**Hand-over after the visit to a conveyor builder**

They build small pallet conveyors for assembly benches and order from catalogues. They need a pneumatic stopper cylinder: a pin stands in a workpiece carrier's way, takes its blow sideways, and pulls in on air to let it pass. Our pneumatics workshop would list it as the 20 mm bore, 15 mm stroke size.

**What it must do**
- Stop an 11 kg carrier at 0.15 m/s: 260 N sideways at the top of the raised pin, from any side.
- Pull with 103 N at 6 bar, after the return force and before friction.
- Work on filtered air from 1.5 to 10 bar, at 0 to 60 °C.
- Stand up again whenever air is vented or lost.
- Allow customers to drive it out with air as well, from the same stock item.
- Run up to five cycles a second, for ten million cycles, in conveyor dust.

**What it must fit**
- A mounting plate with a 26 mm hole and M5 screws on a 22 mm square. Some users fix it from the other end, or with M4 socket screws right through.
- M5 air fittings, both on one side.
- Our magnetic proximity switches for T-slot 8, on the three other sides.
- At most 42 x 42 mm across and 60 mm deep behind the plate's seat.
- With the pin in, nothing more than 13 mm above that seat.
- At most 250 g.
- The plant standard forbids copper alloys, PTFE and silicone.

**Business**
- 4,000 a year.
- Factory cost near 45 dollars.
- Tooling for the whole product must stay within 15,000 dollars.
- Two people assemble it at a bench with hand tools and a small press.

# The design

Heights are measured from the rear face of the body.

## What a struck pin asks for

**1. Load cases.** Four cases size the cylinder:
- 260 N sideways at the edge of the raised tip
- 10 bar on either side of the piston
- return without air
- pull-in at only 1.5 bar

The blow can come from any side, so the rod is plain and round and may turn freely.

**2. The pull limits the rod to 12 mm.** A thick rod resists the blow but takes area from the piston.
- At 12 mm the ring has π/4 × (20² − 12²) = 201 mm². At 6 bar that gives 121 N, and 105 N is left over a 16 N spring.
- A 13 mm rod leaves 181 mm² and 93 N, 10 N short of the target.

The rod is stainless 303, ground and polished for the seals.

## Guiding the rod where it is hit

**3. Two bearings, far apart.** A 10 mm bush alone would have to resist about 260 × 24 = 6.2 N m within its own length. A guide ring on the piston therefore shares the load.
- The blow acts at 78.5 mm, the bush is centred at 54.5 and the ring at 32.15.
- The bush carries 260 × 46.35 / 22.35 = 539 N and the ring 279 N.
- With the rod seal above the bush, the bush would sit 3.2 mm lower and carry about 630 N. So the bush goes above the seal.

The plant standard rules out bronze and PTFE-lined bushes, so I buy a fibre-reinforced polyamide one, 12 x 14 x 10. Its seat opens by 0.06 mm over the top 4 mm. This follows the tilt of the struck rod and relieves the bush's edge.

**4. The weakest rod section is the piston stub.** It is 8.98 mm across with an M6 thread inside. The ring's 279 N acts 8.95 mm away, which gives 2.5 N m and 44 MPa in bending. The screw's 2,500 N clamp adds 71 MPa.

**5. Dust is stopped ahead of the bush.** A snap-in wiper sits in the mouth of the boss. Its free lip lies 1.7 mm below the top. When the rod is in, its tip is flush with the boss and its chamfer is 1 mm long, so a lip at the very top would lose contact. The rod seal is a U-cup under a 0.8 mm web, held by a pressed ring.

## Getting up without air

**6. A spring nested in the rear cap.** It measures 27.1 mm with the rod out and 12.1 mm with it in. Standing clear of the cap, its 12.1 mm would add to the 53 mm body and make 65 mm, over the limit of 60.
- Wire 0.95 mm, outside diameter 15.7 mm, seven active coils, free length 55 mm.
- The rate is 0.37 N/mm, so it pushes with 10.3 to 15.9 N.
- With a free length of 61.5 mm it would push with up to 18.2 N and leave 102.4 N of pull at 6 bar, 0.6 N short of the target.
- At 1.5 bar the ring pulls with 30 N, which leaves 14 N for friction.
- 1 mm wire at the same rate needs 8.7 active coils. With three wires allowed for the ends it is solid at about 11.7 mm, too close to 12.1.

The wire is shot peened and preset for the ten million cycles.

**7. Fixed throttles and two cushions.** Each port ends in a 1 mm hole that limits the landing speed. Needle valves would add pieces and adjustment, against the cost aim.
- Going in, the flat head of the piston screw lands on a 4 mm rubber pad, so the blow bypasses the piston's thin lands. The pad sits in a dovetail and has a vent hole, or trapped air could push it out.
- Going out, a polyurethane ring on the rod lands on the seal retainer. Its three channels let air reach the piston.

**8. One cylinder for both ways of driving.** The piston seal works in both directions. The rear port holds a filter plug, which is removed to fit an air line.

## Fitting it between given screws and switches

**9. Barrel and two caps in extruded 6063.** The profiles bring the switch slots and the port face with them. The two caps share one profile. Die-cast caps would need two dies, which would use up most of the tooling money.

The 28 mm barrel is filled by:
- two spigots of 2.6 mm
- 15 mm of stroke
- 7.4 mm of piston lands and grooves
- 0.4 mm for the front cushion to give

With the rod out, the magnet, its cover disc and the front cushion nest inside the front cap.

**10. Hollow screws.** Separate cap screws and mounting threads would put eight holes in each cap. One screw, M8 x 1 outside and M5 inside, needs four. An M4 bolt passes through it, and its head sinks into the 8 mm hexagon socket. At 32,000 a year, cold heading suits it.

## Making

- **Barrel:** sawn, faced, fine bored, drilled, tapped, anodised.
- **Caps:** sawn, turned from both ends, milled, drilled, tapped. The boss is turned out of the profile.
- **Rod:** turned, drilled, tapped, ground centreless, polished.
- **Piston, disc, retainer:** turned from 6061 bar.
- **Front cushion:** moulded, with its channels formed by the core.
- **Rear cushion:** punched from NBR sheet on a steel-rule die.
- **Spring:** coiled with closed ends, stress relieved, shot peened, preset, phosphated.
- **Hollow screws:** headed, thread rolled, drilled, tapped, tempered, zinc plated.
- **Bought:** bush, wiper, guide ring, seals, O-rings, magnet, M6 screw and washer, filter plug.

## Assembly and service

1. Press the bush into the front cap, then snap in the wiper. From below, fit the seal, the retainer and the O-ring.
2. Fit the guide ring, seal and small O-ring to the piston, and glue on the magnet.
3. Put the front cushion, disc and piston on the rod. Tighten the M6 screw on its washer to 3 N m with threadlocker.
4. Push the piston into the greased barrel, guide ring first.
5. Fit the front cap over the rod with four screws.
6. Insert the spring from the rear, then the rear cap with its cushion, O-ring and four screws. Tighten all eight screws to 5 N m with threadlocker.
7. Test for leaks and fit the filter plug.

The wiper can be hooked out from outside. An 8 mm hexagon key opens either end. There are no cables inside, and air lines and switches attach outside.

## Verdict on each target

- **Bore and stroke:** met, 20 and 15 mm.
- **Side blow, 260 N:** to be tested. The rod's stub sees 44 + 71 = 115 MPa against a yield near 240, and about ±88 MPa at its shoulder's notch against a fatigue limit near 240, but the bush's edge pressure is estimated at up to 59 MPa against a rating of 80.
- **Pull at 6 bar:** met by calculation. At the very end of the inward stroke the spring pushes with 0.37 × (55 − 12.1) = 15.9 N, which leaves 120.6 − 15.9 = 104.7 N before friction against the 103 asked, or 103.1 N if the spring is wound 10% too strong.
- **1.5 to 10 bar:** to be tested. At 1.5 bar, 14 N stand against an estimated 8 N of drag.
- **0 to 60 °C:** to be tested.
- **Rises without air:** to be tested. The spring has 10.3 N at its weakest, against about 5 N of drag.
- **Air both ways:** to be tested. The piston seal and the rear port allow it, but the landing on the front cushion is unproven. Its energy at 10 bar must be worked out, and the rear throttle narrowed if it is too high.
- **Five cycles a second, ten million cycles:** to be tested. The spring's fatigue margin is modest: its stress swings from about 490 to 750 MPa, to be checked against the peened wire's fatigue diagram before release.
- **Dust:** to be tested.
- **Plate, screws, fittings, switches:** met in their sizes: a 25.9 mm boss, M5 threads on a 22 mm square that pass M4, both M5 ports on one face and a T-slot in each of the others. Switching through the barrel's wall is to be tested.
- **Size:** met. 36 x 37.5 mm across, 53 mm behind the plate's seat and 11.5 mm above it, within 42 x 42, 60 and 13.
- **Mass:** about 210 g by estimate (body 160, rod group 49), to be weighed.
- **Forbidden materials:** met in the pieces. The grease must be free of silicone and PTFE.
- **Cost and tooling:** not costed. The pieces, profile dies, cushion mould and heading tools must be priced against 45 and 15,000 dollars. The shared cap profile, fixed throttles and dual-purpose screws serve them.
- **Bench assembly:** met. Every joint is a thread, a light press fit, a snap fit or glue.

These weak spots come with the small body and stay open:
- The wall between the front cap's air gallery and its screw pockets is 0.8 mm. At 10 bar it sees about 1 × 8.25 / 0.8 = 10 MPa, and 6063-T6 yields at some 170.
- The wall beside the spring is 0.86 mm.
- The barrel has only 0.46 mm between its mouth and the screw countersinks. What tolerances leave of it must be worked out.
- At 10 bar the rear cushion may give 0.6 mm, and the tip's chamfer then ends only 0.1 mm above the wiper's lip. If it gives more, the pad must be stiffer.

design.py (build123d, millimetres) builds the pieces and their assembly, and ends with product, the parts list, where each made piece names the folder of its shop programs. Its other words: bodies: what moves as one, the first standing still; joins: how the copies of a body hold; joints: a tree, each at 0 in the pose drawn; flexible: thin and springy; stops: copies that meet at the end of a range; springs: their two ends; order: each copy with the way it comes from, and how far; show: about six seconds of the product at work; stands: false if it is held, hung or bolted down; mounted: what a wall, door or bench holds; carries: the load of its use; yearly: how many are made in a year; spec: the ratings, loads, sizes and flows of such a product; drives: what moves each axis; tools: tool points with their payload.

FILE: design.py
"""Pneumatic stopper cylinder, 20 mm bore, 15 mm stroke: air pulls the rod in, a spring lifts it."""

from math import pi, radians, tan

from build123d import *


# Main sizes
BORE = 20  # H9
STROKE = 15
BARREL_W = 36
BARREL_L = 28
CAP_W = 35.2
CAP_T = 12.5
BOSS_D, BOSS_PLAY = 26, 0.1  # d9, for a 26 mm hole in the mounting plate
BOSS_H = 11.5
BOSS_EDGE = 0.2
UNDERCUT_D, UNDERCUT_W, UNDERCUT_RAMP = 25.5, 0.3, 0.8  # at the boss's root, so that the plate lies on the cap
ROD_D = 12
PITCH = 22  # square of the four M5 mounting threads
LEAD = 0.3  # lead-in of bores, seats and spigots
LEAD_ANGLE = 25  # lead-in of what a seal passes, as on the rod's tip

# Extruded profiles: T-slot 8 for proximity switches on three faces, ports on the fourth
SLOT_MOUTH = 5.5
SLOT_W = 6.5
SLOT_LIP = 16.4  # axis to the underside of the lips
SLOT_FLOOR = 12.7  # axis to the floor
SLOT_R = 0.4
DISH = 0.7  # the barrel's slots are dished toward the magnet
DISH_R = 5
RIB_W, RIB_H, RIB_R = 11, 1.5, 1  # the barrel's raised port face; those of the caps are flush with it

# Corner pockets and hollow screws
POCKET_D = 13
POCKET_H = 7.5
EAR_W = 16  # what two pockets leave of a cap's face
CLEAR_D = 8.4  # close clearance hole for M8
HEAD_D, HEAD_H, HEAD_R = 12.4, 7, 0.5
SOCKET_AF, SOCKET_H = 8, 4  # takes the head of an ISO 4762 M4 through screw
SCREW_D, SCREW_PITCH, SCREW_L = 8, 1, 14  # M8 x 1, class 8.8, tightened to 5 N m with threadlocker
NECK_D, NECK_L, NECK_R = SCREW_D - 0.65 * SCREW_PITCH, 2, 0.4
SCREW_TIP = 0.6
CHANNEL_D = SCREW_D - SCREW_PITCH  # the tap's core size
CHANNEL_THREAD = 11
M5_D, M5_PITCH, M5_CORE = 5, 0.8, 4.2  # mounting threads and ports

# Ports, M5
REAR_PORT_Z, FRONT_PORT_Z = 8, 45
PORT_THREAD, PORT_DEPTH, PORT_SINK = 7, 8.5, 5.6
AIR_D = 1  # throttles both ports: the rod comes in with 0.04 J at 6 bar and 0.12 J at 10 bar
DRILL_POINT = 140
PLUG_L, PLUG_AF, PLUG_SIEVE, PORE_D = 5.6, 2.5, 1, 0.7

# The barrel's mouths: a counterbore takes the spigot and its O-ring, and a cone leads the piston seal on into the bore
COUNTER_D, COUNTER_L, CONE_L = 21, 2.5, 1.5
MOUTH_D, MOUTH_L = 21.8, 0.7  # lead-in of the O-ring

# Spigots and static seals
SPIGOT_D, SPIGOT_L = COUNTER_D - 0.06, 2.6
CORD, GLAND_DEPTH, GLAND_W = 1, 0.8, 1.3  # O-ring glands, 20 % squeeze
GLAND_START = 0.5  # from the cap's face

# Rod wiper, snapped into a groove in the boss's mouth with its lip outward. It keeps the conveyor's dirt out of the bush and the rod seal.
WIPER_SINK = 1.7  # the lip lies under the boss's top, so that it stays below the tip's chamfer with the rod in
WIPER_SEAT_D, WIPER_SEAT_W = 16, 2.15  # groove for a wiper 12 x 16 x 3
WIPER_MOUTH_D, WIPER_LEAD = 15, 0.8  # the land that keeps the wiper in and lets the bush pass, and its lead-in
WIPER_H, WIPER_BACK_H, WIPER_PRELOAD = 3, 2, 0.1  # height over the lip and of the back, and how far the back stands into its groove
WIPER_BORE, WIPER_HEEL, WIPER_ROOT_D, WIPER_EDGE = 13, 1.5, 14.4, 0.3  # the heel clears the rod; the lip tapers from its root to its edge

# Rod guide. The bush stands right under the wiper, where the blow's lever is shortest, with the rod seal behind it.
BUSH_SEAT_D, BUSH_L, BUSH_PRESS, BUSH_LEAD = 14, 10, 0.09, 0.5  # ISO 3547 sleeve size 12 x 14 x 10 in an H7 seat
BUSH_BORE = ROD_D + 0.06  # E10 once it is pressed in
FLARE, FLARE_L = 0.06, 4  # the seat opens with the struck rod's tilt, which takes the load off the bush's edge
WEB_D, WEB_T = 12.5, 0.8  # stops the bush, takes the air's push on the rod seal and holds grease

# Rod seal, in a pocket that is open toward the piston and closed by a pressed ring
CUP_SEAT_D, CUP_SEAT_W = 16, 2.4
CUP_H, CUP_HEEL, CUP_LIP = 2, 0.9, 0.6
LIP_PRELOAD, SEAT_PRELOAD = 0.2, 0.2  # how far a seal stands into the face that it slides on, and into its groove
CUP_PLAY, CUP_ROOT = 0.3, 0.4  # play of the heel, width between the lips at their root
GALLERY_D = 16.5  # the air hole opens here, clear of the passing seal
RETAINER_SEAT_D, RETAINER_PRESS, RETAINER_T = 17.6, 0.05, 1.5  # seat H7
RETAINER_BORE, NOSE_D = 13, 14.6  # the air passes over the nose and down along the rod
NEST_D = 17.8  # room for the magnet, the disc and the front cushion

# Rod
ROD_PLAY = 0.03  # f7
TIP_L = 1
STUB_D, STUB_L, STUB_PLAY, STUB_R, STUB_LEAD = 9, 9, 0.02, 0.4, 1
STUB_SHORT = 0.8  # the stub ends short of its bore's floor, so that the screw clamps
M6_D, M6_PITCH, M6_CORE, M6_CLEAR = 6, 1, 5, 6.6
ROD_THREAD, ROD_DRILLED = 11, 14
WASHER_BORE, WASHER_D, WASHER_T = 6.4, 12, 1.6  # ISO 7089 M6
BOLT_L, BOLT_AF, BOLT_HEAD, BOLT_TIP = 16, 10, 4, 0.6  # ISO 4017 M6 x 16, tightened to 3 N m with threadlocker

# Piston: from the rear, the spring's pilot, the wear ring's groove, the seal's groove and the magnet's hub
PISTON_D, LAND = BORE - 0.6, 0.8
PILOT_D, PILOT_L = 13.4, 3.5  # centres the spring
REAR_LAND_D, RAMP = 18.6, 0.6  # the wear ring springs over this land
WEAR_SEAT_D, WEAR_SEAT_W = 16.9, 2.5  # ISO 10766 groove, h8
WEAR_D, WEAR_H, WEAR_GAP = BORE - 0.08, WEAR_SEAT_W - 0.1, 1.5
GROOVE_D, GROOVE_W = 14, 2.5
SEAL_W, SEAL_WALL, SEAL_BAND, SEAL_CROWN = 2.25, 0.7, 0.5, 0.2
FOLD_W, FOLD_ROOT = 0.7, 0.4  # the grooves that fold the seal into a Z
MAGNET_D, MAGNET_BORE, MAGNET_T = 17, 13, 2
MAGNET_PLAY = 0.1  # the glue's room round the hub and under the disc; the magnet carries no load
DISC_D, DISC_T, DISC_SINK = MAGNET_D, 1.5, 0.5
PISTON_EDGE = 0.2

# Cushions. The piston screw's flat head lands on the rear one, so the rod's blow passes through no land of the piston.
FRONT_CUSHION_D, FRONT_CUSHION_T = 16.6, 1.3
VENT_W, VENT_H, VENTS = 2, 0.6, 3  # air channels of the front cushion
REAR_CUSHION_SEAT_D, REAR_CUSHION_SINK, REAR_CUSHION_T = 12, 1, 4  # at 10 bar it gives up to 0.6 of the 0.8 that the piston has left
DOVETAIL_ANGLE = 30  # the rear cushion's seat widens toward its floor, so that its lip keeps the pad in
REAR_CUSHION_BORE = 4  # vents the seat, so that no air is trapped under the pad
CUSHION_GRIP = 0.4

# Spring: 10 N with the rod out, 16 N with the rod in. Patented wire EN 10270-1 DH, shot peened and preset
SPRING_WIRE, SPRING_D, SPRING_COILS = 0.95, 15.7, 7
SPRING_FREE = 55
SPRING_POCKET_D, SPRING_MOUTH_D = 16.4, 19.2  # the pocket in the rear cap; its mouth clears the piston's rear land

# Ratings
RATED_BAR, MOST_BAR = 6, 10
SIDE_BLOW_N, SPRING_MOST_N = 260, 16
SEAL_DRAG_N = 11  # both greased seals and the wiper at 6 bar; only their thin lips and folds bend

# Worked out, with the rod out
POCKET_AT = [(x * PITCH / 2, y * PITCH / 2) for x, y in ((1, 1), (-1, 1), (-1, -1), (1, -1))]
PORT_FACE = BARREL_W / 2 + RIB_H
GLAND_D = COUNTER_D - 2 * GLAND_DEPTH
LEAD_SLOPE = tan(radians(LEAD_ANGLE))
POINT_SLOPE = tan(radians(DRILL_POINT / 2))
FRONT_Z = CAP_T + BARREL_L
BODY_L = FRONT_Z + CAP_T
FRONT_H = CAP_T + BOSS_H
BOSS_Z = FRONT_Z + FRONT_H
TIP_Z = BOSS_Z + STROKE
WIPER_AT = FRONT_H - WIPER_SINK - WIPER_H
BUSH_TOP = WIPER_AT - LEAD
BUSH_AT = BUSH_TOP - BUSH_L
CUP_TOP = BUSH_AT - WEB_T
NOSE_TOP = CUP_TOP - CUP_SEAT_W
FOLD_H = SEAL_W - SEAL_WALL
CUP_BORE, CUP_D = ROD_D - 2 * LIP_PRELOAD, CUP_SEAT_D + 2 * SEAT_PRELOAD
SEAL_BORE, SEAL_D = GROOVE_D - 2 * SEAT_PRELOAD, BORE + 2 * LIP_PRELOAD
GROOVE_AT = LAND + WEAR_SEAT_W + LAND
MAGNET_AT = GROOVE_AT + GROOVE_W + LAND
HUB_D, HUB_L = MAGNET_BORE - MAGNET_PLAY, MAGNET_T + MAGNET_PLAY
PISTON_H = MAGNET_AT + HUB_L
STUB_SEAT_L = STUB_L - DISC_T + STUB_SHORT
PISTON_Z = CAP_T + SPIGOT_L + STROKE
SEAL_Z = PISTON_Z + GROOVE_AT + GROOVE_W / 2
SHOULDER_Z = PISTON_Z + PISTON_H + DISC_T
NEST_TOP = SHOULDER_Z + FRONT_CUSHION_T - FRONT_Z
RETAINER_H = NOSE_TOP - NEST_TOP
BOLT_Z = PISTON_Z - PILOT_L - WASHER_T
REAR_CUSHION_Z = BOLT_Z - BOLT_HEAD - STROKE - REAR_CUSHION_T
SPRING_Z = REAR_CUSHION_Z + REAR_CUSHION_SINK
DOVETAIL_D = REAR_CUSHION_SEAT_D + 2 * (REAR_CUSHION_SINK - LEAD) * tan(radians(DOVETAIL_ANGLE))
SPRING_FITTED = PISTON_Z - SPRING_Z
ROD_L = TIP_Z - SHOULDER_Z
RING_MM2 = pi / 4 * (BORE**2 - ROD_D**2)
PULL_N = round(RING_MM2 * RATED_BAR / 10 - SPRING_MOST_N)

UP = (Align.CENTER, Align.CENTER, Align.MIN)
DOWN = (Align.CENTER, Align.CENTER, Align.MAX)
BELOW = (0, 0, -1)


def half_section(*corners):
    """A sketch to revolve about Z, through corners (diameter, z)."""
    with BuildSketch(Plane.XZ) as sketch:
        with BuildLine():
            Polyline([(d / 2, z) for d, z in corners], close=True)
        make_face()
    return sketch.sketch


def band(inner, outer, z, width):
    """The section of a turned groove or ring, from z upward."""
    return half_section((inner, z), (outer, z), (outer, z + width), (inner, z + width))


def lead_in(d, z, length):
    """The section that a seal's lead-in takes from the mouth of a bore at z; length runs into the bore."""
    return half_section((0, z), (d + 2 * abs(length) * LEAD_SLOPE, z), (d, z + length), (0, z + length))


def rims(part, *places):
    """The circular edges at places (diameter, z)."""
    circles = part.edges().filter_by(GeomType.CIRCLE)
    return [min(circles, key=lambda e: abs(e.radius - d / 2) + (e.arc_center - Vector(0, 0, z)).length) for d, z in places]


def symmetric(*corners):
    """An outline that is symmetric about X, from its corners (x, y, radius) at +Y, the outermost first."""
    corners = [*corners, *[(x, -y, r) for x, y, r in reversed(corners) if y]]
    with BuildSketch() as sketch:
        Polygon(*[(x, y) for x, y, _ in corners], align=None)
        for x, y, r in corners:
            if r:
                fillet(sketch.vertices().sort_by_distance((x, y, 0))[0], r)
    return sketch.sketch


def profile(width, dish=0):
    """The outline of the barrel's or the caps' extrusion."""
    face = width / 2
    rib = symmetric((PORT_FACE, RIB_W / 2, RIB_R), (face, RIB_W / 2 + PORT_FACE - face, RIB_R), (face, RIB_W, 0), (face - RIB_H, RIB_W, 0))
    slot = symmetric((face + RIB_H, SLOT_W, 0), (face, SLOT_W, 0), (face, SLOT_MOUTH / 2, SLOT_R), (SLOT_LIP, SLOT_MOUTH / 2, SLOT_R),
                     (SLOT_LIP, SLOT_W / 2, 0), (SLOT_FLOOR, SLOT_W / 2, SLOT_R), (SLOT_FLOOR - dish, 0, DISH_R if dish else 0))
    with BuildSketch() as outline:
        RectangleRounded(width, width, face - PITCH / 2)
        add(rib, rotation=90)
        with PolarLocations(0, 3, start_angle=180, angular_range=270):
            add(slot, mode=Mode.SUBTRACT)
    return outline.sketch


def pockets(z):
    """The four corner pockets: round about the screws, and open beyond the ears."""
    with BuildSketch(Plane.XY.offset(z)) as sketch:
        with Locations(*POCKET_AT):
            Circle(POCKET_D / 2)
        with GridLocations(EAR_W + CAP_W, EAR_W + CAP_W, 2, 2):
            Rectangle(CAP_W, CAP_W)
    return sketch.sketch


def bore_steps(steps):
    """The section that a stepped bore takes away, through corners (diameter, z) from one end to the other."""
    return half_section((0, steps[0][1]), *steps, (0, steps[-1][1]))


def mouth_steps():
    """A mouth of the barrel, as (diameter, depth)."""
    return [(MOUTH_D, 0), (COUNTER_D, MOUTH_L), (COUNTER_D, COUNTER_L), (BORE, COUNTER_L + CONE_L)]


def bush_seat_steps():
    """The front cap's bore from the boss down to the web: the wiper's mouth and the bush's seat, as (diameter, z)."""
    return [(WIPER_MOUTH_D + 2 * WIPER_LEAD * LEAD_SLOPE, FRONT_H), (WIPER_MOUTH_D, FRONT_H - WIPER_LEAD), (WIPER_MOUTH_D, WIPER_AT),
            (BUSH_SEAT_D + FLARE + 2 * LEAD * LEAD_SLOPE, WIPER_AT), (BUSH_SEAT_D + FLARE, BUSH_TOP), (BUSH_SEAT_D, BUSH_TOP - FLARE_L),
            (BUSH_SEAT_D, BUSH_AT), (WEB_D, BUSH_AT)]


def seal_pocket_steps():
    """The front cap's bore from the spigot up to the web: nest, retainer's seat, air gallery and seal's seat, as (diameter, z)."""
    shoulder, seal_lead = NEST_TOP + RETAINER_T, (GALLERY_D - CUP_SEAT_D) / 2 / LEAD_SLOPE
    return [(NEST_D + 2 * LEAD, -SPIGOT_L), (NEST_D, LEAD - SPIGOT_L), (NEST_D, NEST_TOP - LEAD), (RETAINER_SEAT_D, NEST_TOP), (RETAINER_SEAT_D, shoulder),
            (GALLERY_D, shoulder), (GALLERY_D, NOSE_TOP - seal_lead), (CUP_SEAT_D, NOSE_TOP), (CUP_SEAT_D, CUP_TOP), (WEB_D, CUP_TOP)]


def spring_pocket_steps():
    """The rear cap's bore from the spigot down: spring's pocket and cushion's dovetail seat, as (diameter, z)."""
    top = CAP_T + SPIGOT_L
    return [(SPRING_MOUTH_D, top), (SPRING_POCKET_D, top - (SPRING_MOUTH_D - SPRING_POCKET_D) / 2), (SPRING_POCKET_D, SPRING_Z),
            (REAR_CUSHION_SEAT_D + 2 * LEAD, SPRING_Z), (REAR_CUSHION_SEAT_D, SPRING_Z - LEAD), (DOVETAIL_D, REAR_CUSHION_Z)]


def spigot(z, way):
    """A cap's spigot with its O-ring gland, standing on z and pointing up (1) or down (-1)."""
    steps = [(0, 0), (SPIGOT_D, 0), (SPIGOT_D, GLAND_START), (GLAND_D, GLAND_START), (GLAND_D, GLAND_START + GLAND_W),
             (SPIGOT_D, GLAND_START + GLAND_W), (SPIGOT_D, SPIGOT_L - LEAD), (SPIGOT_D - 2 * LEAD * LEAD_SLOPE, SPIGOT_L), (0, SPIGOT_L)]
    return half_section(*[(d, z + way * h) for d, h in steps])


def port(z):
    """An M5 port and its air hole, to revolve about port_axis(z)."""
    sink, point = (PORT_SINK - M5_D) / 2, (M5_CORE - AIR_D) / 2 / POINT_SLOPE
    steps = [(0, 0), (PORT_SINK, 0), (M5_D, sink), (M5_D, PORT_THREAD), (M5_CORE, PORT_THREAD), (M5_CORE, PORT_DEPTH),
             (AIR_D, PORT_DEPTH + point), (AIR_D, PORT_FACE - ROD_D / 2), (0, PORT_FACE - ROD_D / 2)]
    with BuildSketch(Plane.XY.offset(z)) as sketch:
        with BuildLine():
            Polyline([(d / 2, PORT_FACE - depth) for d, depth in steps], close=True)
        make_face()
    return sketch.sketch


def port_axis(z):
    return Axis((0, 0, z), (0, 1, 0))


def seal_fold(way):
    """The section of the groove in the piston seal's upper (1) or lower (-1) flank."""
    middle, wall, floor = (SEAL_D + SEAL_BORE) / 2, (SEAL_D - SEAL_BORE) / 2 - 2 * (SEAL_WALL + SEAL_CROWN), SEAL_W / 2 - FOLD_H
    steps = [(-wall, SEAL_W / 2), (-wall, floor), (2 * FOLD_ROOT - wall, floor), (2 * FOLD_W - wall, SEAL_W / 2)]
    return half_section(*[(middle + way * d, way * z) for d, z in steps])


def make_barrel():
    with BuildPart() as barrel:
        extrude(profile(BARREL_W, DISH), BARREL_L)
        Hole(BORE / 2)
        revolve(bore_steps(mouth_steps()), Axis.Z, mode=Mode.SUBTRACT)
        revolve(bore_steps([(d, BARREL_L - depth) for d, depth in mouth_steps()]), Axis.Z, mode=Mode.SUBTRACT)
        # Corner channels, tapped M8 x 1 from both ends
        with Locations(Plane.XY.offset(BARREL_L), Plane.XY.rotated((180, 0, 0))):
            with Locations(*POCKET_AT):
                Hole(CHANNEL_D / 2)
                CounterSinkHole(SCREW_D / 2, CLEAR_D / 2, CHANNEL_THREAD, 90)
    return barrel.part


def make_front_cap():
    """z = 0 is the face that lies on the barrel."""
    port_z, floor, boss = FRONT_PORT_Z - FRONT_Z, CAP_T - POCKET_H, BOSS_D - BOSS_PLAY
    with BuildPart() as cap:
        extrude(profile(CAP_W), FRONT_H)
        # The boss is turned out of the profile; the slots' floors stay on it as flats.
        revolve(half_section((2 * CAP_W, CAP_T), (2 * CAP_W, FRONT_H), (boss - 2 * BOSS_EDGE, FRONT_H), (boss, FRONT_H - BOSS_EDGE),
                             (boss, CAP_T + UNDERCUT_W + UNDERCUT_RAMP), (UNDERCUT_D, CAP_T + UNDERCUT_W), (UNDERCUT_D, CAP_T)), Axis.Z, mode=Mode.SUBTRACT)
        revolve(spigot(0, -1), Axis.Z)
        # The bush's seat above the web and the seal's pocket below it
        revolve(bore_steps(bush_seat_steps() + seal_pocket_steps()[::-1]), Axis.Z, mode=Mode.SUBTRACT)
        # The wiper's groove
        revolve(band(ROD_D, WIPER_SEAT_D, WIPER_AT, WIPER_SEAT_W), Axis.Z, mode=Mode.SUBTRACT)
        # The corner pockets run up through the boss as its scallops.
        extrude(pockets(floor), FRONT_H, mode=Mode.SUBTRACT)
        with Locations(Plane.XY.offset(floor)):
            with Locations(*POCKET_AT):
                CounterSinkHole(CLEAR_D / 2, CLEAR_D / 2 + LEAD, counter_sink_angle=90)
        revolve(port(port_z), port_axis(port_z), mode=Mode.SUBTRACT)
    return cap.part


def make_rear_cap():
    with BuildPart() as cap:
        extrude(profile(CAP_W), CAP_T)
        revolve(spigot(CAP_T, 1), Axis.Z)
        # Spring's pocket, with the cushion's seat in its floor
        revolve(bore_steps(spring_pocket_steps()), Axis.Z, mode=Mode.SUBTRACT)
        extrude(pockets(0), POCKET_H, mode=Mode.SUBTRACT)
        with Locations(Plane((0, 0, POCKET_H), z_dir=BELOW)):
            with Locations(*POCKET_AT):
                CounterSinkHole(CLEAR_D / 2, CLEAR_D / 2 + LEAD, counter_sink_angle=90)
        revolve(port(REAR_PORT_Z), port_axis(REAR_PORT_Z), mode=Mode.SUBTRACT)
    return cap.part


def make_hollow_screw():
    """z = 0 is the face under the head. M8 x 1 outside, M5 inside."""
    with BuildPart() as screw:
        Cylinder(HEAD_D / 2, HEAD_H, align=UP)
        Cylinder(NECK_D / 2, NECK_L, align=DOWN)
        with Locations((0, 0, -SCREW_L)):
            Cylinder(SCREW_D / 2, SCREW_L - NECK_L, align=UP)
        fillet(rims(screw, (HEAD_D, HEAD_H)), HEAD_R)
        fillet(rims(screw, (NECK_D, 0)), NECK_R)
        chamfer(rims(screw, (SCREW_D, -SCREW_L)), SCREW_TIP)
        with BuildSketch(Plane.XY.offset(HEAD_H)):
            RegularPolygon(SOCKET_AF / 2, 6, major_radius=False)
        extrude(amount=-SOCKET_H, mode=Mode.SUBTRACT)
        with Locations((0, 0, HEAD_H - SOCKET_H)):
            CounterSinkHole(M5_D / 2, PORT_SINK / 2, counter_sink_angle=90)
    return screw.part


def make_rod():
    """z = 0 is the shoulder that the piston is drawn against."""
    d, stub = ROD_D - ROD_PLAY, STUB_D - STUB_PLAY
    with BuildPart() as rod:
        revolve(half_section((0, 0), (d, 0), (d, ROD_L - TIP_L), (d - 2 * TIP_L * LEAD_SLOPE, ROD_L), (0, ROD_L)), Axis.Z)
        # Stub for the piston, tapped M6
        revolve(half_section((0, 0), (stub, 0), (stub, STUB_LEAD - STUB_L), (stub - 2 * STUB_LEAD * LEAD_SLOPE, -STUB_L), (0, -STUB_L)), Axis.Z)
        chamfer(rims(rod, (d, 0)), LEAD)
        fillet(rims(rod, (stub, 0)), STUB_R)
        hole = [(M6_CLEAR, 0), (M6_D, (M6_CLEAR - M6_D) / 2), (M6_D, ROD_THREAD), (M6_CORE, ROD_THREAD), (M6_CORE, ROD_DRILLED),
                (0, ROD_DRILLED + M6_CORE / 2 / POINT_SLOPE), (0, 0)]
        revolve(half_section(*[(across, depth - STUB_L) for across, depth in hole]), Axis.Z, mode=Mode.SUBTRACT)
    return rod.part


def make_piston():
    """z = 0 is the rear face, which the spring presses on."""
    gland = STUB_D + 2 * GLAND_DEPTH
    with BuildPart() as piston:
        Cylinder(HUB_D / 2, PISTON_H, align=UP)
        Cylinder(PILOT_D / 2, PILOT_L, align=DOWN)
        revolve(half_section((0, 0), (REAR_LAND_D - 2 * RAMP, 0), (REAR_LAND_D, RAMP), (REAR_LAND_D, LAND), (PISTON_D, LAND), (PISTON_D, MAGNET_AT),
                             (0, MAGNET_AT)), Axis.Z)
        # Grooves for the wear ring and the seal
        revolve(band(WEAR_SEAT_D, BORE, LAND, WEAR_SEAT_W), Axis.Z, mode=Mode.SUBTRACT)
        revolve(band(GROOVE_D, BORE, GROOVE_AT, GROOVE_W), Axis.Z, mode=Mode.SUBTRACT)
        # Screw hole, seat for the rod's stub and gland for its O-ring
        with Locations((0, 0, PISTON_H)):
            CounterBoreHole(M6_CLEAR / 2, STUB_D / 2, STUB_SEAT_L)
            Cylinder(gland / 2, GLAND_W, align=DOWN, mode=Mode.SUBTRACT)
        revolve(lead_in(gland, PISTON_H, -LEAD), Axis.Z, mode=Mode.SUBTRACT)
        chamfer(rims(piston, (HUB_D, PISTON_H), (PILOT_D, -PILOT_L), (M6_CLEAR, -PILOT_L)), LEAD)
        chamfer(rims(piston, (PISTON_D, MAGNET_AT)), PISTON_EDGE)
    return piston.part


def make_piston_disc():
    """Covers the magnet and backs the front cushion. The countersink clears the radius at the rod's shoulder."""
    with BuildPart() as disc:
        Cylinder(DISC_D / 2, DISC_T, align=UP)
        chamfer(rims(disc, (DISC_D, DISC_T)), PISTON_EDGE)
        with Locations((0, 0, DISC_T)):
            CounterSinkHole(STUB_D / 2, STUB_D / 2 + DISC_SINK, counter_sink_angle=90)
    return disc.part


def make_seal_retainer():
    """z = 0 is the face that the front cushion lands on, which drives it against its shoulder. The nose keeps the rod seal in its seat."""
    rim = RETAINER_SEAT_D + RETAINER_PRESS
    with BuildPart() as retainer:
        revolve(half_section((0, 0), (rim, 0), (rim, RETAINER_T - LEAD), (rim - 2 * LEAD * LEAD_SLOPE, RETAINER_T), (0, RETAINER_T)), Axis.Z)
        Cylinder(NOSE_D / 2, RETAINER_H, align=UP)
        Hole(RETAINER_BORE / 2)
        chamfer(rims(retainer, (NOSE_D, RETAINER_H)), PISTON_EDGE)
        chamfer(rims(retainer, (RETAINER_BORE, 0)), LEAD)
    return retainer.part


def make_guide_bush():
    """z = 0 is the end that stands on the web. It is drawn with its oversize, and with the bore that the flared seat gives it."""
    outside = BUSH_SEAT_D + BUSH_PRESS
    with BuildPart() as bush:
        revolve(half_section((0, 0), (outside - 2 * BUSH_LEAD * LEAD_SLOPE, 0), (outside, BUSH_LEAD), (outside, BUSH_L), (0, BUSH_L)), Axis.Z)
        revolve(bore_steps([(BUSH_BORE, 0), (BUSH_BORE, BUSH_L - FLARE_L), (BUSH_BORE + FLARE, BUSH_L)]), Axis.Z, mode=Mode.SUBTRACT)
        revolve(lead_in(BUSH_BORE, 0, LEAD), Axis.Z, mode=Mode.SUBTRACT)
    return bush.part


def make_wear_ring():
    """Split, so that it springs into its groove. It enters the barrel ahead of the seal and centres it."""
    with BuildPart() as ring:
        with BuildSketch():
            Circle(WEAR_D / 2)
            Circle(WEAR_SEAT_D / 2, mode=Mode.SUBTRACT)
            Rectangle(WEAR_D, WEAR_GAP, align=(Align.MAX, Align.CENTER), mode=Mode.SUBTRACT)
        extrude(amount=WEAR_H)
    return ring.part


def make_rod_seal():
    """A U-cup of 80 Shore A, drawn free. z = 0 is the tips of its lips, which face the pressure."""
    middle, root = (ROD_D + CUP_SEAT_D) / 2, CUP_H - CUP_HEEL
    with BuildPart() as seal:
        revolve(half_section((CUP_BORE, 0), (CUP_D, 0), (CUP_SEAT_D - CUP_PLAY, CUP_H), (ROD_D + CUP_PLAY, CUP_H)), Axis.Z)
        revolve(half_section((CUP_BORE + 2 * CUP_LIP, 0), (CUP_D - 2 * CUP_LIP, 0), (middle + CUP_ROOT, root), (middle - CUP_ROOT, root)),
                Axis.Z, mode=Mode.SUBTRACT)
    return seal.part


def make_rod_wiper():
    """80 Shore A, drawn free. z = 0 is the face on the groove's floor. The lip points outward, so air that passes the rod seal lifts it and escapes."""
    back, edge = WIPER_SEAT_D + 2 * WIPER_PRELOAD, ROD_D - 2 * LIP_PRELOAD
    with BuildPart() as wiper:
        revolve(half_section((WIPER_BORE, 0), (back, 0), (back, WIPER_BACK_H), (WIPER_ROOT_D, WIPER_BACK_H), (edge + 2 * WIPER_EDGE, WIPER_H),
                             (edge, WIPER_H), (WIPER_BORE, WIPER_HEEL)), Axis.Z)
        chamfer(rims(wiper, (back, 0)), LEAD)
    return wiper.part


def make_piston_seal():
    """A Z-ring of 80 Shore A, drawn free. Its deep folds make it soft, and air from either side spreads it."""
    upper = [(SEAL_D, SEAL_BAND / 2), (SEAL_D - 2 * SEAL_CROWN, SEAL_W / 2), (SEAL_BORE + 2 * SEAL_CROWN, SEAL_W / 2), (SEAL_BORE, SEAL_BAND / 2)]
    with BuildPart() as seal:
        revolve(half_section(*upper, *[(d, -z) for d, z in reversed(upper)]), Axis.Z)
        for way in (1, -1):
            revolve(seal_fold(way), Axis.Z, mode=Mode.SUBTRACT)
    return seal.part


def make_front_cushion():
    """93 Shore A, captive on the rod. Its channels let the air reach the piston while the cushion lies on the retainer."""
    with BuildPart() as cushion:
        Cylinder(FRONT_CUSHION_D / 2, FRONT_CUSHION_T, align=UP)
        Hole((ROD_D - CUSHION_GRIP) / 2)
        with BuildSketch(Plane.XY.offset(FRONT_CUSHION_T)):
            with PolarLocations(ROD_D / 2, VENTS, start_angle=90):
                Rectangle(ROD_D / 2, VENT_W)
        extrude(amount=-VENT_H, mode=Mode.SUBTRACT)
    return cushion.part


def make_rear_cushion():
    """A pad of 90 Shore A, drawn free. It is pressed past the lip of the dovetail in the rear cap's floor, inside the spring."""
    with BuildPart() as cushion:
        Cylinder((REAR_CUSHION_SEAT_D + CUSHION_GRIP) / 2, REAR_CUSHION_T, align=UP)
        Hole(REAR_CUSHION_BORE / 2)
    return cushion.part


def make_spring():
    with BuildPart() as spring:
        Cylinder(SPRING_D / 2, SPRING_FITTED, align=UP)
        Hole(SPRING_D / 2 - SPRING_WIRE)
    return spring.part


def make_magnet():
    with BuildPart() as magnet:
        Cylinder(MAGNET_D / 2, MAGNET_T, align=UP)
        Hole(MAGNET_BORE / 2)
    return magnet.part


def o_ring(seat):
    """An O-ring as it lies on a seat of that diameter, before it is squeezed."""
    with BuildPart() as ring:
        Torus((seat + CORD) / 2, CORD / 2)
    return ring.part


def make_cap_o_ring():
    return o_ring(GLAND_D)


def make_stub_o_ring():
    return o_ring(STUB_D)


def make_washer():
    with BuildPart() as washer:
        Cylinder(WASHER_D / 2, WASHER_T, align=UP)
        Hole(WASHER_BORE / 2)
    return washer.part


def make_piston_screw():
    """z = 0 is the face under the head."""
    beyond = BOLT_AF + 2 * M6_PITCH
    with BuildPart() as screw:
        with BuildSketch():
            RegularPolygon(BOLT_AF / 2, 6, major_radius=False)
        extrude(amount=BOLT_HEAD)
        revolve(half_section((0, 0), (BOLT_AF, 0), (beyond, BOLT_TIP), (beyond, BOLT_HEAD - BOLT_TIP), (BOLT_AF, BOLT_HEAD), (0, BOLT_HEAD)),
                Axis.Z, mode=Mode.INTERSECT)
        Cylinder(M6_D / 2, BOLT_L, align=DOWN)
        chamfer(rims(screw, (M6_D, -BOLT_L)), BOLT_TIP)
    return screw.part


def make_filter_plug():
    """M5. Its rim seats in the port's countersink, flush with the port face at z = 0."""
    with BuildPart() as plug:
        Cylinder(M5_D / 2, PLUG_L, align=DOWN)
        chamfer(rims(plug, (M5_D, -PLUG_L)), LEAD)
        Cone(M5_D / 2, PORT_SINK / 2, (PORT_SINK - M5_D) / 2, align=DOWN)
        with BuildSketch():
            RegularPolygon(PLUG_AF / 2, 6, major_radius=False)
        extrude(amount=PLUG_SIEVE - PLUG_L, mode=Mode.SUBTRACT)
        with PolarLocations(PORE_D, 4):
            Hole(PORE_D / 2)
    return plug.part

if __name__ == "__main__":
    screw, cap_ring = make_hollow_screw(), make_cap_o_ring()
    gland_middle = GLAND_START + GLAND_W / 2
    assembly = Compound(children=[
        Location((0, 0, CAP_T)) * make_barrel(),  # Barrel-1
        Location((0, 0, FRONT_Z)) * make_front_cap(),  # Front cap-1
        Location((0, 0, 0)) * make_rear_cap(),  # Rear cap-1
        *[Location((x, y, BODY_L - POCKET_H)) * screw for x, y in POCKET_AT],  # Hollow screw
        *[Location((x, y, POCKET_H), (180, 0, 0)) * screw for x, y in POCKET_AT],  # Hollow screw
        Location((0, 0, FRONT_Z - gland_middle)) * cap_ring,  # Cap O-ring-1
        Location((0, 0, CAP_T + gland_middle)) * cap_ring,  # Cap O-ring-2
        Location((0, 0, FRONT_Z + BUSH_AT)) * make_guide_bush(),  # Guide bush-1
        Location((0, 0, FRONT_Z + WIPER_AT)) * make_rod_wiper(),  # Rod wiper-1
        Location((0, 0, FRONT_Z + CUP_TOP - CUP_H)) * make_rod_seal(),  # Rod seal-1
        Location((0, 0, FRONT_Z + NEST_TOP)) * make_seal_retainer(),  # Seal retainer-1
        Location((0, 0, REAR_CUSHION_Z)) * make_rear_cushion(),  # Rear cushion-1
        Location((0, PORT_FACE, REAR_PORT_Z), (-90, 0, 0)) * make_filter_plug(),  # Filter plug-1
        Location((0, 0, SPRING_Z)) * make_spring(),  # Spring-1
        Location((0, 0, SHOULDER_Z)) * make_rod(),  # Rod-1
        Location((0, 0, SHOULDER_Z)) * make_front_cushion(),  # Front cushion-1
        Location((0, 0, PISTON_Z + PISTON_H)) * make_piston_disc(),  # Piston disc-1
        Location((0, 0, PISTON_Z)) * make_piston(),  # Piston-1
        Location((0, 0, PISTON_Z + PISTON_H - GLAND_W / 2)) * make_stub_o_ring(),  # Stub O-ring-1
        Location((0, 0, PISTON_Z + MAGNET_AT)) * make_magnet(),  # Magnet-1
        Location((0, 0, PISTON_Z + LAND + (WEAR_SEAT_W - WEAR_H) / 2)) * make_wear_ring(),  # Wear ring-1
        Location((0, 0, SEAL_Z)) * make_piston_seal(),  # Piston seal-1
        Location((0, 0, BOLT_Z)) * make_washer(),  # Washer-1
        Location((0, 0, BOLT_Z), (180, 0, 0)) * make_piston_screw(),  # Piston screw-1
    ])


def thread(male, d, pitch, start, end):
    return {"male": male, "d": d, "pitch": pitch, "from": list(start), "to": list(end)}


def port_thread(z):
    return thread(False, M5_D, M5_PITCH, (0, PORT_FACE, z), (0, PORT_FACE - PORT_THREAD, z))


def put(*copies, way=(0, 0, 1), travel=30):
    return {"put": list(copies), "from": list(way), "travel": travel}


product = {
    "name": "Pneumatic stopper cylinder, 20 mm bore, 15 mm stroke",
    "yearly": 4000,
    "pieces": {
        "Barrel": {"folder": "barrel", "material": "aluminium 6063-T6", "finish": "#b9b5b7 anodised aluminium",
                   "threads": [thread(False, SCREW_D, SCREW_PITCH, (x, y, a), (x, y, b)) for x, y in POCKET_AT
                               for a, b in ((0, CHANNEL_THREAD), (BARREL_L, BARREL_L - CHANNEL_THREAD))]},
        "Front cap": {"folder": "front_cap", "material": "aluminium 6063-T6", "finish": "aluminium", "threads": [port_thread(FRONT_PORT_Z - FRONT_Z)]},
        "Rear cap": {"folder": "rear_cap", "material": "aluminium 6063-T6", "finish": "aluminium", "threads": [port_thread(REAR_PORT_Z)]},
        "Hollow screw": {"folder": "hollow_screw", "material": "bolt steel 23MnB4", "finish": "zinc steel",
                         "threads": [thread(True, SCREW_D, SCREW_PITCH, (0, 0, -NECK_L), (0, 0, -SCREW_L)),
                                     thread(False, M5_D, M5_PITCH, (0, 0, HEAD_H - SOCKET_H), (0, 0, -SCREW_L))]},
        "Rod": {"folder": "rod", "material": "stainless steel 303", "finish": "polished stainless steel",
                "threads": [thread(False, M6_D, M6_PITCH, (0, 0, -STUB_L), (0, 0, ROD_THREAD - STUB_L))]},
        "Piston": {"folder": "piston", "material": "aluminium 6061-T6", "finish": "aluminium"},
        "Piston disc": {"folder": "piston_disc", "material": "aluminium 6061-T6", "finish": "aluminium"},
        "Seal retainer": {"folder": "seal_retainer", "material": "aluminium 6061-T6", "finish": "aluminium"},
        "Front cushion": {"folder": "front_cushion", "material": "TPU", "finish": "#d9a441 plastic"},
        "Rear cushion": {"folder": "rear_cushion", "material": "rubber NBR", "finish": "#d9a441 rubber"},
        "Spring": {"folder": "spring", "material": "spring steel", "finish": "spring steel"},
        "Guide bush": {"bought": "plain sleeve bush 12 x 14 x 10, fibre-reinforced self-lubricating polyamide, PTFE-free, for 80 MPa",
                       "material": "fibre-reinforced polyamide", "finish": "dark grey plastic", "grams": 0.6},
        "Rod wiper": {"bought": "snap-in rod wiper 12 x 16 x 3, polyurethane", "material": "TPU", "finish": "dark grey plastic", "grams": 0.2},
        "Wear ring": {"bought": "split piston guide ring 20 x 16.9 x 2.4", "material": "acetal (POM)", "finish": "white plastic", "grams": 0.3,
                      "flexible": True},
        "Rod seal": {"bought": "pneumatic rod seal, U-cup 12 x 16 x 2, polyurethane", "material": "TPU", "finish": "#2a9d8f plastic", "grams": 0.2},
        "Piston seal": {"bought": "pneumatic piston seal, Z-ring 20 x 14 x 2.25, polyurethane", "material": "TPU", "finish": "#2a9d8f plastic", "grams": 0.3},
        "Magnet": {"bought": "ring magnet 17 x 13 x 2, bonded NdFeB, magnetised axially", "material": "bonded NdFeB", "finish": "black plastic", "grams": 1.1},
        "Cap O-ring": {"bought": "ORING 19x1", "material": "rubber NBR", "finish": "black rubber"},
        "Stub O-ring": {"bought": "ORING 9x1", "material": "rubber NBR", "finish": "black rubber"},
        "Washer": {"bought": "ISO7089 M6"},
        "Piston screw": {"bought": "ISO4017 M6x16"},
        "Filter plug": {"bought": "breather filter plug M5, sintered stainless steel", "material": "stainless steel", "finish": "stainless steel", "grams": 0.5,
                        "threads": [thread(True, M5_D, M5_PITCH, (0, 0, (M5_D - PORT_SINK) / 2), (0, 0, -PLUG_L))]},
    },
    "bodies": {
        "body": ["Barrel-1", "Front cap-1", "Rear cap-1"],
        "piston seal": ["Piston seal-1"],
        "rod": ["Rod-1", "Front cushion-1", "Piston disc-1", "Piston-1", "Stub O-ring-1", "Magnet-1", "Wear ring-1", "Washer-1", "Piston screw-1"],
    },
    "joins": [["Guide bush-1", "Front cap-1", "press"], ["Seal retainer-1", "Front cap-1", "press"], ["Rear cushion-1", "Rear cap-1", "press"],
              ["Front cushion-1", "Rod-1", "press"], ["Magnet-1", "Piston-1", "glue"], ["Piston screw-1", "Rod-1", "glue"]],
    # Only the stroke is driven. The round rod is free to turn, and its piston then turns inside the seal, which clings to the bore.
    "joints": [{"name": "stroke", "type": "slide", "on": "body", "moves": "piston seal", "at": [0, 0, SEAL_Z], "axis": [0, 0, 1], "range": [-STROKE, 0]},
               {"name": "spin", "type": "hinge", "on": "piston seal", "moves": "rod", "at": [0, 0, SEAL_Z], "axis": [0, 0, 1]}],
    "stops": [{"joint": "stroke", "at": 0, "between": ["Front cushion-1", "Seal retainer-1"]},
              {"joint": "stroke", "at": -STROKE, "between": ["Piston screw-1", "Rear cushion-1"]}],
    "springs": [{"copy": "Spring-1", "from": ["body", [0, 0, SPRING_Z]], "to": ["rod", [0, 0, PISTON_Z]]}],
    # Supply: air at 1.5 to 10 bar from a 3/2 valve to the front port; venting it raises the rod. The cylinder holds nothing electric.
    # Rated and peak are the pull at 6 and 10 bar, less the spring and before friction. Speed is the mean at five cycles a second.
    "drives": [{"joint": "stroke", "by": ["Barrel-1", "Piston seal-1"], "rated": PULL_N,
                "peak": round(RING_MM2 * MOST_BAR / 10 - SPRING_MOST_N), "speed": 150, "brake": False}],
    # The rod lifts nothing: a carrier of 11 kg rides on the conveyor and strikes it from the side.
    "tools": [{"on": "Rod-1", "at": [0, 0, TIP_Z], "payload_kg": 0}],
    "carries": [{"on": ["Rod-1"], "newtons": SIDE_BLOW_N, "way": [1, 0, 0]}],
    "stands": False,
    # It is held by M5 screws in the hollow screws of either end, or by M4 screws through them
    "mounted": ["Rear cap-1"],
    "order": [
        {"group": "front cap", "steps": [{"put": ["Front cap-1"]}, put("Guide bush-1"), put("Rod wiper-1"), put("Rod seal-1", way=BELOW),
                                         put("Seal retainer-1", way=BELOW), put("Cap O-ring-1", way=BELOW)]},
        {"group": "rear cap", "steps": [{"put": ["Rear cap-1"]}, put("Rear cushion-1"), put("Cap O-ring-2")]},
        {"group": "piston", "steps": [{"put": ["Piston-1"]}, put("Wear ring-1", way=BELOW), put("Piston seal-1"), put("Stub O-ring-1"), put("Magnet-1")]},
        {"group": "rod", "steps": [{"put": ["Rod-1"]}, put("Front cushion-1", travel=50), put("Piston disc-1", way=BELOW), put("@piston", way=BELOW),
                                   put("Washer-1", way=BELOW), put("Piston screw-1", way=BELOW)]},
        {"put": ["Barrel-1"]},
        put("@rod"),
        put("@front cap", travel=50),
        put(*[f"Hollow screw-{n}" for n in (1, 2, 3, 4)], travel=50),
        put("Spring-1", way=BELOW),
        put("@rear cap", way=BELOW),
        put(*[f"Hollow screw-{n}" for n in (5, 6, 7, 8)], way=BELOW),
        put("Filter plug-1", way=(0, 1, 0), travel=10),
    ],
    "show": [{"move": {"stroke": -STROKE}, "seconds": 1.2}, {"move": {"stroke": 0}, "seconds": 1},
             {"move": {"spin": 90}, "seconds": 1}, {"move": {"stroke": -STROKE}, "seconds": 1.2},
             {"move": {"stroke": 0}, "seconds": 1}],
    "spec": {
        "size": [BARREL_W, BARREL_W + RIB_H, TIP_Z],
        "grams": 210,
        "mates": [["Front cap-1", "M5"], ["Rear cap-1", "M5"], ["Hollow screw-1", "M5"], ["Hollow screw-5", "M5"]],
        "work": [{"drive": "stroke", "by": "fluid", "out": "stroke", "travel": STROKE, "newtons": PULL_N - SEAL_DRAG_N, "rated": round(RING_MM2 * RATED_BAR / 10)}],
        "loads": [{"on": "Rod-1", "newtons": SIDE_BLOW_N, "way": [1, 0, 0], "at": [-ROD_D / 2, 0, TIP_Z - TIP_L]}, {"in": "Barrel-1", "bar": MOST_BAR}],
        "flows": [{"of": "air", "bar": MOST_BAR, "in": [0, PORT_FACE - 1, FRONT_PORT_Z], "out": [0, (ROD_D + BORE) / 4, FRONT_Z - SPIGOT_L - 2],
                   "open": {"stroke": -STROKE}, "bore": AIR_D},
                  {"of": "air", "bar": MOST_BAR, "in": [0, PORT_FACE - PORT_DEPTH, REAR_PORT_Z], "out": [0, (SPRING_D + BORE) / 4, CAP_T + SPIGOT_L + 2],
                   "open": {"stroke": 0}, "bore": AIR_D}],
    },
}
